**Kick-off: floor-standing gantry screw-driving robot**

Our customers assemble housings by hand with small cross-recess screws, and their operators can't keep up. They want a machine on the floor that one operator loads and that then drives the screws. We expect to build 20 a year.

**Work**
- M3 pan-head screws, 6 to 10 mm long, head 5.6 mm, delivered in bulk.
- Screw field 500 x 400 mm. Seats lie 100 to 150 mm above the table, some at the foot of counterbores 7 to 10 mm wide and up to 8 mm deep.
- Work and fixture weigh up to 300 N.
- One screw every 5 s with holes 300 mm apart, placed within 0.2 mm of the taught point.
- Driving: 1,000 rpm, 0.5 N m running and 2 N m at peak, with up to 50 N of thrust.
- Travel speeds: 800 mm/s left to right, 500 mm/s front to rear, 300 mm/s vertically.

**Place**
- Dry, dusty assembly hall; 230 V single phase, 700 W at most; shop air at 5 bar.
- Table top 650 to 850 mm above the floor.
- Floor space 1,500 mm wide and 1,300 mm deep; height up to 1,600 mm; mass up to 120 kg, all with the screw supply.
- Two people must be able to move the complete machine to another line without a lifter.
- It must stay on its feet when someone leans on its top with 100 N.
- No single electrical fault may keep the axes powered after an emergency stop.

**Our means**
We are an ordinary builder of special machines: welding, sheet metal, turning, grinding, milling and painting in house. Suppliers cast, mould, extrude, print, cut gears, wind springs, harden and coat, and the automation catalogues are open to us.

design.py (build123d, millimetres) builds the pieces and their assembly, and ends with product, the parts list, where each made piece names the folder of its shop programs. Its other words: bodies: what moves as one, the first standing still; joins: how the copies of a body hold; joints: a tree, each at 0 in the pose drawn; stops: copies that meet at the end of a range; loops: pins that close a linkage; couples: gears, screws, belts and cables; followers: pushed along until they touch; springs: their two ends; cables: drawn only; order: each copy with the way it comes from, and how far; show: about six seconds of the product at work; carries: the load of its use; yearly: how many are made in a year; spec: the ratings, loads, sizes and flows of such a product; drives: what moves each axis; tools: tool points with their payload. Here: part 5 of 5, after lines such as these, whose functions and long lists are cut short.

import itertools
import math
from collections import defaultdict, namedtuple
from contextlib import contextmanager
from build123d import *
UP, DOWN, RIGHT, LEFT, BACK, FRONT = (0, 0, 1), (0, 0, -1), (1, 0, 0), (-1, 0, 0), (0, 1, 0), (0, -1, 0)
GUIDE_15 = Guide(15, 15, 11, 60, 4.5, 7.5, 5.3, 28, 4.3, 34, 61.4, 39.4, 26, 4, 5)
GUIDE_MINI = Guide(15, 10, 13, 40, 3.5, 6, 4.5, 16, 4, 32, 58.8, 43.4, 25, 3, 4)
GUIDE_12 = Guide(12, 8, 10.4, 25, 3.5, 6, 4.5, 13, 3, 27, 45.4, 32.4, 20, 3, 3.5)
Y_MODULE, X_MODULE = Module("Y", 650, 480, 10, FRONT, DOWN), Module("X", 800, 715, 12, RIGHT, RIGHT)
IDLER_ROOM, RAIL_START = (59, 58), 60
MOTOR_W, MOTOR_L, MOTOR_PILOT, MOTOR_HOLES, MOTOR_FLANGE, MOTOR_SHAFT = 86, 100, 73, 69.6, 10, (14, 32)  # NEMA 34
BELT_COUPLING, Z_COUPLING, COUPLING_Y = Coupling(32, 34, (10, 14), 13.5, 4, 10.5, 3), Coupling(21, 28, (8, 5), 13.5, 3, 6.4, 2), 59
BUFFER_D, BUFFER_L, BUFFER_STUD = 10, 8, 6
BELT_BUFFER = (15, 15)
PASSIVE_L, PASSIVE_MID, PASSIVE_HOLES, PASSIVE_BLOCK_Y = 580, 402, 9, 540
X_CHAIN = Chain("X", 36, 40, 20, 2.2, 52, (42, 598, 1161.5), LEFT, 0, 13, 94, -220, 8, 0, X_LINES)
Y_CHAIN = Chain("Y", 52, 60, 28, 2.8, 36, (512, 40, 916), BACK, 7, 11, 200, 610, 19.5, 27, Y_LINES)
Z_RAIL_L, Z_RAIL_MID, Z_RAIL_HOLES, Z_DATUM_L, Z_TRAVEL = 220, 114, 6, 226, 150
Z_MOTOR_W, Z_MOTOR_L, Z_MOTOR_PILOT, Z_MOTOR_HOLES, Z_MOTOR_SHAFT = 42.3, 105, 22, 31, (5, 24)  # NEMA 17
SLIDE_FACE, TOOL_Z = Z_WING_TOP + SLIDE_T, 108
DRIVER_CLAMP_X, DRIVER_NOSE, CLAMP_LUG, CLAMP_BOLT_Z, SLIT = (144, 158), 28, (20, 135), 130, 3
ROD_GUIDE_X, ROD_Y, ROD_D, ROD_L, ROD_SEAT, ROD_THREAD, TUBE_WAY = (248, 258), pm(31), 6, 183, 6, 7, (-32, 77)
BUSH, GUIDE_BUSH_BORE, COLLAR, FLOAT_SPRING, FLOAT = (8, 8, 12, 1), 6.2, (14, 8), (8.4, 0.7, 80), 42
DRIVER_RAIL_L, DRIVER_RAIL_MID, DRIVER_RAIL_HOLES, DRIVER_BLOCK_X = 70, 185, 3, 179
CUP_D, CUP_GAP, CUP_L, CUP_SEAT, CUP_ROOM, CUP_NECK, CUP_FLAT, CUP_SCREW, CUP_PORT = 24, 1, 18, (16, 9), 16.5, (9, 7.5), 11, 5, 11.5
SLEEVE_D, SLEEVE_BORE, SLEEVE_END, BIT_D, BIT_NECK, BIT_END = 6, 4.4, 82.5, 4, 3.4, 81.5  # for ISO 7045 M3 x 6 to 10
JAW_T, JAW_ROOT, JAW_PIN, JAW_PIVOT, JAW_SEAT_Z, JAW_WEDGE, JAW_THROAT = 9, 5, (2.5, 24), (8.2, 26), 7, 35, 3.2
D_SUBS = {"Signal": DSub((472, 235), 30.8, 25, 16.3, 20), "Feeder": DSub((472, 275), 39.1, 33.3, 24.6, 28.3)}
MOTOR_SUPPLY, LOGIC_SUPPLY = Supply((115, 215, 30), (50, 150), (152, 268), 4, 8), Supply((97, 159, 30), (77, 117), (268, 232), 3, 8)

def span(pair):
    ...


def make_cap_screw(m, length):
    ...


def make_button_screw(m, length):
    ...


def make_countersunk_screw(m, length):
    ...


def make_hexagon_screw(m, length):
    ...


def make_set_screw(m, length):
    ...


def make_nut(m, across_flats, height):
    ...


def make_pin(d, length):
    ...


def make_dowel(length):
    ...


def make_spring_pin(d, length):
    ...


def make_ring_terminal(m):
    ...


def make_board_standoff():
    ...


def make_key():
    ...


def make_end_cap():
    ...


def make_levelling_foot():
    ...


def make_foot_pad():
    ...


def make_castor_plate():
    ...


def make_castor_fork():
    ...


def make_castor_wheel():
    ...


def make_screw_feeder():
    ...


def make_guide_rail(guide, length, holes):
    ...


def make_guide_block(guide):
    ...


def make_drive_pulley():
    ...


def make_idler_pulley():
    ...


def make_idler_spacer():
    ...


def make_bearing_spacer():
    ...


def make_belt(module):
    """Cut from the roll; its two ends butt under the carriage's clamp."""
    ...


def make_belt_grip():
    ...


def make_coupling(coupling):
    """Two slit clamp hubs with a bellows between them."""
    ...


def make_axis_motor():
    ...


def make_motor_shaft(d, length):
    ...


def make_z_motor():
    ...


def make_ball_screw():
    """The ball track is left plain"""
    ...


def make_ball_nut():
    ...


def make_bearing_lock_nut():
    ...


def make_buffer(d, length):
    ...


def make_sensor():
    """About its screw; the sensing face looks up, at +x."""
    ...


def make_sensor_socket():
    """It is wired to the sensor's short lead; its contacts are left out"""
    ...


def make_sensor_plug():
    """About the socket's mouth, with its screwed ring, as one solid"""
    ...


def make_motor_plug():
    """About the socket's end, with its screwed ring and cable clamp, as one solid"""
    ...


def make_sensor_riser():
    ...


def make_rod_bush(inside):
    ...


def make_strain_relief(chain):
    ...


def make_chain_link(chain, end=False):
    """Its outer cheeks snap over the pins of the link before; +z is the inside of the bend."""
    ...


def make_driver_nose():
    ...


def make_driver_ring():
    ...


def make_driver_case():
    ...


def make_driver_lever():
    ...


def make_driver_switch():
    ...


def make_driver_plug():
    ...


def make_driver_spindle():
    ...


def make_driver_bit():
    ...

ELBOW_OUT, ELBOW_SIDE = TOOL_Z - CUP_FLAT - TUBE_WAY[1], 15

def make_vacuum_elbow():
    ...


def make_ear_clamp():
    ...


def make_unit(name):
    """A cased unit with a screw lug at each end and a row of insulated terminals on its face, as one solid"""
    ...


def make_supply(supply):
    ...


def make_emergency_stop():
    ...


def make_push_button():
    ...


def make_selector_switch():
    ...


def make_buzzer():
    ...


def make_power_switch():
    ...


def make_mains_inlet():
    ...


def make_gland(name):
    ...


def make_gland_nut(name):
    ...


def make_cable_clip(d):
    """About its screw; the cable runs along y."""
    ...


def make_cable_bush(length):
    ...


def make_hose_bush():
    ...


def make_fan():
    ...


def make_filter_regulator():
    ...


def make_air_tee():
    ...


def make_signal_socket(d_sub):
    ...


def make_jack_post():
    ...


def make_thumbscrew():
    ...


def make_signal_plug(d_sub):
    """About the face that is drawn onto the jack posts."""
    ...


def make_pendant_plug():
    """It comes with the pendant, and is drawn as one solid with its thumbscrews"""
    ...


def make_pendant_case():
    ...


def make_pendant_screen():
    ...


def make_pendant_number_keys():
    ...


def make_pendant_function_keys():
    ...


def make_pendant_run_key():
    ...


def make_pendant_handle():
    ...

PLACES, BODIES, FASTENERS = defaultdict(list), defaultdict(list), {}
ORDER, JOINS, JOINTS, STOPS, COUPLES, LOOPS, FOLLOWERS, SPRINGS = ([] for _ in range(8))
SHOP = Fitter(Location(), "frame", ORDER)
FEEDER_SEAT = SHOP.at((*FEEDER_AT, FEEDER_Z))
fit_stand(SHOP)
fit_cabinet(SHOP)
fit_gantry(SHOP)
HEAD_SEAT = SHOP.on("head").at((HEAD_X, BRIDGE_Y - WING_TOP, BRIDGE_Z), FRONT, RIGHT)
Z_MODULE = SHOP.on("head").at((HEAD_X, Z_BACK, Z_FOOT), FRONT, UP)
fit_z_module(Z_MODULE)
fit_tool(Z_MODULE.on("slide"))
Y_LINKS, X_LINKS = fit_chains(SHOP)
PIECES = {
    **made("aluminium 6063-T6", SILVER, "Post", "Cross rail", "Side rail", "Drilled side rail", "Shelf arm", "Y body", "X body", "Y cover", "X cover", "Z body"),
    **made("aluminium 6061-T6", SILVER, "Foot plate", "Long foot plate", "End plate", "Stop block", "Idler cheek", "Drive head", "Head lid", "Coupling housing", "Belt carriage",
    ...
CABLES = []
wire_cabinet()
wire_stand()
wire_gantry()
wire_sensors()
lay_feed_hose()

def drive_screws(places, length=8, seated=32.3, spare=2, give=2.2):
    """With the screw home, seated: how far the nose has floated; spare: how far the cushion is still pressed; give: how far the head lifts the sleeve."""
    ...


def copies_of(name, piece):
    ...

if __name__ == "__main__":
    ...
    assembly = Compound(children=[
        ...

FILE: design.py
        *copies_of("Earth stud", make_pin(4, 12)),  # Earth stud
        *copies_of("Jaw pin", make_spring_pin(*JAW_PIN)),  # Jaw pin
        *copies_of("Dowel 4x12", make_dowel(12)),  # Dowel 4x12
        *copies_of("Dowel 4x20", make_dowel(20)),  # Dowel 4x20
        *copies_of("Key", make_key()),  # Key
        *copies_of("Ring terminal M4", make_ring_terminal(4)),  # Ring terminal M4
        *copies_of("Ring terminal M6", make_ring_terminal(6)),  # Ring terminal M6
        *copies_of("Board standoff", make_board_standoff()),  # Board standoff
        *copies_of("Panel nut", make_nut(22, 27, 5)),  # Panel nut
        *copies_of("End cap", make_end_cap()),  # End cap
        *copies_of("Levelling foot", make_levelling_foot()),  # Levelling foot
        *copies_of("Foot pad", make_foot_pad()),  # Foot pad
        *copies_of("Castor plate", make_castor_plate()),  # Castor plate
        *copies_of("Castor fork", make_castor_fork()),  # Castor fork
        *copies_of("Castor wheel", make_castor_wheel()),  # Castor wheel
        *copies_of("Screw feeder", make_screw_feeder()),  # Screw feeder
        *copies_of("Y guide rail", make_guide_rail(GUIDE_15, Y_MODULE.length - RAIL_START, Y_MODULE.rail_holes)),  # Y guide rail
        *copies_of("X guide rail", make_guide_rail(GUIDE_15, X_MODULE.length - RAIL_START, X_MODULE.rail_holes)),  # X guide rail
        *copies_of("Passive guide rail", make_guide_rail(GUIDE_15, PASSIVE_L, PASSIVE_HOLES)),  # Passive guide rail
        *copies_of("Guide block", make_guide_block(GUIDE_15)),  # Guide block
        *copies_of("Z guide rail", make_guide_rail(GUIDE_MINI, Z_RAIL_L, Z_RAIL_HOLES)),  # Z guide rail
        *copies_of("Z guide block", make_guide_block(GUIDE_MINI)),  # Z guide block
        *copies_of("Driver guide rail", make_guide_rail(GUIDE_12, DRIVER_RAIL_L, DRIVER_RAIL_HOLES)),  # Driver guide rail
        *copies_of("Driver guide block", make_guide_block(GUIDE_12)),  # Driver guide block
        *copies_of("Drive pulley", make_drive_pulley()),  # Drive pulley
        *copies_of("Idler pulley", make_idler_pulley()),  # Idler pulley
        *copies_of("Idler spacer", make_idler_spacer()),  # Idler spacer
        *copies_of("Bearing spacer", make_bearing_spacer()),  # Bearing spacer
        *copies_of("Y belt", make_belt(Y_MODULE)),  # Y belt
        *copies_of("X belt", make_belt(X_MODULE)),  # X belt
        *copies_of("Belt grip", make_belt_grip()),  # Belt grip
        *copies_of("Belt axis coupling", make_coupling(BELT_COUPLING)),  # Belt axis coupling
        *copies_of("Z coupling", make_coupling(Z_COUPLING)),  # Z coupling
        *copies_of("Axis motor", make_axis_motor()),  # Axis motor
        *copies_of("Axis motor shaft", make_motor_shaft(*MOTOR_SHAFT)),  # Axis motor shaft
        *copies_of("Z motor", make_z_motor()),  # Z motor
        *copies_of("Z motor shaft", make_motor_shaft(*Z_MOTOR_SHAFT)),  # Z motor shaft
        *copies_of("Ball screw", make_ball_screw()),  # Ball screw
        *copies_of("Ball nut", make_ball_nut()),  # Ball nut
        *copies_of("Bearing lock nut", make_bearing_lock_nut()),  # Bearing lock nut
        *copies_of("Buffer", make_buffer(BUFFER_D, BUFFER_L)),  # Buffer
        *copies_of("Belt axis buffer", make_buffer(*BELT_BUFFER)),  # Belt axis buffer
        *copies_of("Home sensor", make_sensor()),  # Home sensor
        *copies_of("Depth sensor", make_sensor()),  # Depth sensor
        *copies_of("Sensor socket", make_sensor_socket()),  # Sensor socket
        *copies_of("Sensor plug", make_sensor_plug()),  # Sensor plug
        *copies_of("Motor plug", make_motor_plug()),  # Motor plug
        *copies_of("Sensor riser", make_sensor_riser()),  # Sensor riser
        *copies_of("Rod bush", make_rod_bush(ROD_D)),  # Rod bush
        *copies_of("Guide bush", make_rod_bush(GUIDE_BUSH_BORE)),  # Guide bush
        *copies_of("X chain link", make_chain_link(X_CHAIN)),  # X chain link
        *copies_of("X chain end", make_chain_link(X_CHAIN, end=True)),  # X chain end
        *copies_of("Y chain link", make_chain_link(Y_CHAIN)),  # Y chain link
        *copies_of("Y chain end", make_chain_link(Y_CHAIN, end=True)),  # Y chain end
        *copies_of("Driver nose", make_driver_nose()),  # Driver nose
        *copies_of("Driver ring", make_driver_ring()),  # Driver ring
        *copies_of("Driver case", make_driver_case()),  # Driver case
        *copies_of("Driver lever", make_driver_lever()),  # Driver lever
        *copies_of("Driver switch", make_driver_switch()),  # Driver switch
        *copies_of("Driver plug", make_driver_plug()),  # Driver plug
        *copies_of("Driver spindle", make_driver_spindle()),  # Driver spindle
        *copies_of("Driver bit", make_driver_bit()),  # Driver bit
        *copies_of("Vacuum elbow", make_vacuum_elbow()),  # Vacuum elbow
        *copies_of("Motor supply", make_supply(MOTOR_SUPPLY)),  # Motor supply
        *copies_of("Logic supply", make_supply(LOGIC_SUPPLY)),  # Logic supply
        *copies_of("Axis drive", make_unit("Axis drive")),  # Axis drive
        *copies_of("Motion controller", make_unit("Motion controller")),  # Motion controller
        *copies_of("Safety relay", make_unit("Safety relay")),  # Safety relay
        *copies_of("Contactor", make_unit("Contactor")),  # Contactor
        *copies_of("Driver controller", make_unit("Driver controller")),  # Driver controller
        *copies_of("Mains filter", make_unit("Mains filter")),  # Mains filter
        *copies_of("Terminal strip", make_unit("Terminal strip")),  # Terminal strip
        *copies_of("Earth bar", make_unit("Earth bar")),  # Earth bar
        *copies_of("Solenoid valve", make_unit("Solenoid valve")),  # Solenoid valve
        *copies_of("Vacuum ejector", make_unit("Vacuum ejector")),  # Vacuum ejector
        *copies_of("Emergency stop", make_emergency_stop()),  # Emergency stop
        *copies_of("Push button", make_push_button()),  # Push button
        *copies_of("Selector switch", make_selector_switch()),  # Selector switch
        *copies_of("Buzzer", make_buzzer()),  # Buzzer
        *copies_of("Power switch", make_power_switch()),  # Power switch
        *copies_of("Mains inlet", make_mains_inlet()),  # Mains inlet
        *copies_of("Small gland", make_gland("Small gland")),  # Small gland
        *copies_of("Small gland nut", make_gland_nut("Small gland")),  # Small gland nut
        *copies_of("Large gland", make_gland("Large gland")),  # Large gland
        *copies_of("Large gland nut", make_gland_nut("Large gland")),  # Large gland nut
        *copies_of("Conduit gland", make_gland("Conduit gland")),  # Conduit gland
        *copies_of("Conduit gland nut", make_gland_nut("Conduit gland")),  # Conduit gland nut
        *copies_of("Tube bush", make_cable_bush(span(ROD_GUIDE_X))),  # Tube bush
        *copies_of("Hose bush", make_hose_bush()),  # Hose bush
        *copies_of("Motor cable clip", make_cable_clip(8)),  # Motor cable clip
        *copies_of("Sensor cable clip", make_cable_clip(3)),  # Sensor cable clip
        *copies_of("X strain relief", make_strain_relief(X_CHAIN)),  # X strain relief
        *copies_of("Y strain relief", make_strain_relief(Y_CHAIN)),  # Y strain relief
        *copies_of("Air tee", make_air_tee()),  # Air tee
        *copies_of("Ear clamp", make_ear_clamp()),  # Ear clamp
        *copies_of("Fan", make_fan()),  # Fan
        *copies_of("Filter regulator", make_filter_regulator()),  # Filter regulator
        *copies_of("Signal socket", make_signal_socket(D_SUBS["Signal"])),  # Signal socket
        *copies_of("Feeder socket", make_signal_socket(D_SUBS["Feeder"])),  # Feeder socket
        *copies_of("Signal plug", make_signal_plug(D_SUBS["Signal"])),  # Signal plug
        *copies_of("Feeder plug", make_signal_plug(D_SUBS["Feeder"])),  # Feeder plug
        *copies_of("Jack post", make_jack_post()),  # Jack post
        *copies_of("Thumbscrew", make_thumbscrew()),  # Thumbscrew
        *copies_of("Pendant case", make_pendant_case()),  # Pendant case
        *copies_of("Pendant screen", make_pendant_screen()),  # Pendant screen
        *copies_of("Pendant number keys", make_pendant_number_keys()),  # Pendant number keys
        *copies_of("Pendant function keys", make_pendant_function_keys()),  # Pendant function keys
        *copies_of("Pendant run key", make_pendant_run_key()),  # Pendant run key
        *copies_of("Pendant handle", make_pendant_handle()),  # Pendant handle
        *copies_of("Pendant plug", make_pendant_plug()),  # Pendant plug
        *copies_of("Button screw M3x6", make_button_screw(3, 6)),  # Button screw M3x6
        *copies_of("Button screw M3x8", make_button_screw(3, 8)),  # Button screw M3x8
        *copies_of("Button screw M3x10", make_button_screw(3, 10)),  # Button screw M3x10
        *copies_of("Button screw M3x25", make_button_screw(3, 25)),  # Button screw M3x25
        *copies_of("Button screw M4x8", make_button_screw(4, 8)),  # Button screw M4x8
        *copies_of("Button screw M4x10", make_button_screw(4, 10)),  # Button screw M4x10
        *copies_of("Button screw M4x16", make_button_screw(4, 16)),  # Button screw M4x16
        *copies_of("Button screw M6x12", make_button_screw(6, 12)),  # Button screw M6x12
        *copies_of("Button screw M8x25", make_button_screw(8, 25)),  # Button screw M8x25
        *copies_of("Cap screw M3x8", make_cap_screw(3, 8)),  # Cap screw M3x8
        *copies_of("Cap screw M3x10", make_cap_screw(3, 10)),  # Cap screw M3x10
        *copies_of("Cap screw M3x16", make_cap_screw(3, 16)),  # Cap screw M3x16
        *copies_of("Cap screw M3x20", make_cap_screw(3, 20)),  # Cap screw M3x20
        *copies_of("Cap screw M4x10", make_cap_screw(4, 10)),  # Cap screw M4x10
        *copies_of("Cap screw M4x12", make_cap_screw(4, 12)),  # Cap screw M4x12
        *copies_of("Cap screw M4x16", make_cap_screw(4, 16)),  # Cap screw M4x16
        *copies_of("Cap screw M4x20", make_cap_screw(4, 20)),  # Cap screw M4x20
        *copies_of("Cap screw M4x25", make_cap_screw(4, 25)),  # Cap screw M4x25
        *copies_of("Cap screw M5x16", make_cap_screw(5, 16)),  # Cap screw M5x16
        *copies_of("Cap screw M5x20", make_cap_screw(5, 20)),  # Cap screw M5x20
        *copies_of("Cap screw M5x25", make_cap_screw(5, 25)),  # Cap screw M5x25
        *copies_of("Cap screw M6x20", make_cap_screw(6, 20)),  # Cap screw M6x20
        *copies_of("Cap screw M6x25", make_cap_screw(6, 25)),  # Cap screw M6x25
        *copies_of("Countersunk screw M4x12", make_countersunk_screw(4, 12)),  # Countersunk screw M4x12
        *copies_of("Countersunk screw M6x20", make_countersunk_screw(6, 20)),  # Countersunk screw M6x20
        *copies_of("Thread lock button screw M3x10", make_button_screw(3, 10)),  # Thread lock button screw M3x10
        *copies_of("Thread lock button screw M4x8", make_button_screw(4, 8)),  # Thread lock button screw M4x8
        *copies_of("Thread lock button screw M4x10", make_button_screw(4, 10)),  # Thread lock button screw M4x10
        *copies_of("Thread lock button screw M8x35", make_button_screw(8, 35)),  # Thread lock button screw M8x35
        *copies_of("Thread lock cap screw M3x10", make_cap_screw(3, 10)),  # Thread lock cap screw M3x10
        *copies_of("Thread lock cap screw M5x20", make_cap_screw(5, 20)),  # Thread lock cap screw M5x20
        *copies_of("Thread lock hexagon screw M4x10", make_hexagon_screw(4, 10)),  # Thread lock hexagon screw M4x10
        *copies_of("Thread lock set screw M4x4", make_set_screw(4, 4)),  # Thread lock set screw M4x4
        *copies_of("Thread lock set screw M4x6", make_set_screw(4, 6)),  # Thread lock set screw M4x6
    ])

product = {
    "name": "Gantry screw-driving robot",
    "yearly": 20,
    "pieces": PIECES,
    "bodies": dict(BODIES),
    "joins": JOINS,
    "joints": JOINTS,
    "stops": STOPS,
    "couples": COUPLES,
    "loops": LOOPS,
    "followers": FOLLOWERS,
    "springs": SPRINGS,
    "drives": [
        {"joint": "y", "by": ["Axis motor-1", "Axis motor shaft-1"], "rated": 85, "peak": 165, "speed": 500},
        {"joint": "x", "by": ["Axis motor-2", "Axis motor shaft-2"], "rated": 85, "peak": 165, "speed": 800},
        {"joint": "z", "by": ["Z motor-1", "Z motor shaft-1"], "rated": 120, "peak": 300, "speed": 300, "brake": True},
        {"joint": "spindle", "by": ["Driver case-1", "Driver spindle-1"], "rated": 0.5, "peak": 2, "speed": 6000},
    ],
    "tools": [{"on": "Driver bit-1", "at": Z_MODULE.point((DRIVER_CLAMP_X[0] - BIT_END, 0, TOOL_Z)), "payload_kg": 5}],
    # Supply rails
    #   230 V 5 A: fused inlet, two-pole switch, filter and terminal strip; to the logic supply, and through two contactors in series to motor supply and driver controller
    #   earth: to its own stud and on to the earth bar, with one terminal each for door, stand, filter, supplies and driver controller
    #   48 V 7.3 A: motor supply to the three axis drives (8 A peak a phase)
    #   24 V 6.5 A: logic supply to motion controller, interface board, fan and safety relay, and through this to the contactors' coils and the feeder
    #   24 V 3 A, 10 A peak: driver controller to the screwdriver
    #   air, 5 bar: venting shut-off valve, filter regulator and tee, to the feeder, and through the solenoid valve to the ejector
    # Loads and inputs
    #   X motor (5 A) and encoder: first axis drive, 8 mm cable through conduit and Y chain
    #   Y motor (5 A) and encoder: second axis drive, 8 mm cable through a gland and clipped up the rear post
    #   Z motor (2 A) and encoder: third axis drive, 7 mm cable through both chains
    #   Z brake (0.2 A): the board's J7 through the safety relay, 3 mm cable through both chains to the socket on the motor's front
    #   screwdriver (2.5 A, 10 A at 2 N m): driver controller, 6 mm cable through both chains; start and torque-up on the board's J8
    #   home sensors X, Y, Z: the board's J2 to J4, 3 mm cables beside their motors'
    #   depth sensor (3 mm cable through both chains) and vacuum sensor: motion controller; a screw counts if it was picked up and is home at torque-up
    #   vacuum valve and buzzer: the board's J6 and J9; 4 mm vacuum tube through both chains
    #   stop button: two channels to the safety relay, which drops both contactors, each by an output of its own, cuts feeder and brake coil, and tells the controller
    #   first push button: resets the safety relay, if both contactors have opened
    #   selector, other push buttons, pendant (orange lead) and the feeder's signals (black lead): motion controller
    # The mains cord and the shop's air hose plug in at the rear and are left out
    "cables": CABLES,
    "order": ORDER,  # the cables are laid before the door, the covers and the ear clamp are closed
    "show": list(drive_screws([(-130, -300), (-480, -120)])),
    "carries": [{"on": ["Table-1"], "newtons": 300}],
    "spec": {
        "grams": 101000,
        "volts": 230,
        "watts": 700,
        "loads": [{"on": "Driver nose-1", "newtons": 50, "way": list(UP)}],
        # Suction, 0.8 bar under the room's air, which comes in through the jaws
        "flows": [{"of": "air", "bar": 0.8, "bore": 0.4,
                   "in": Z_MODULE.point((DRIVER_CLAMP_X[0] - SLEEVE_END + 1, (SLEEVE_BORE + BIT_NECK) / 4, TOOL_Z)),
                   "out": Z_MODULE.point((DRIVER_CLAMP_X[0] - CUP_PORT, 2 - ELBOW_SIDE, TUBE_WAY[1]))}],
    },
}
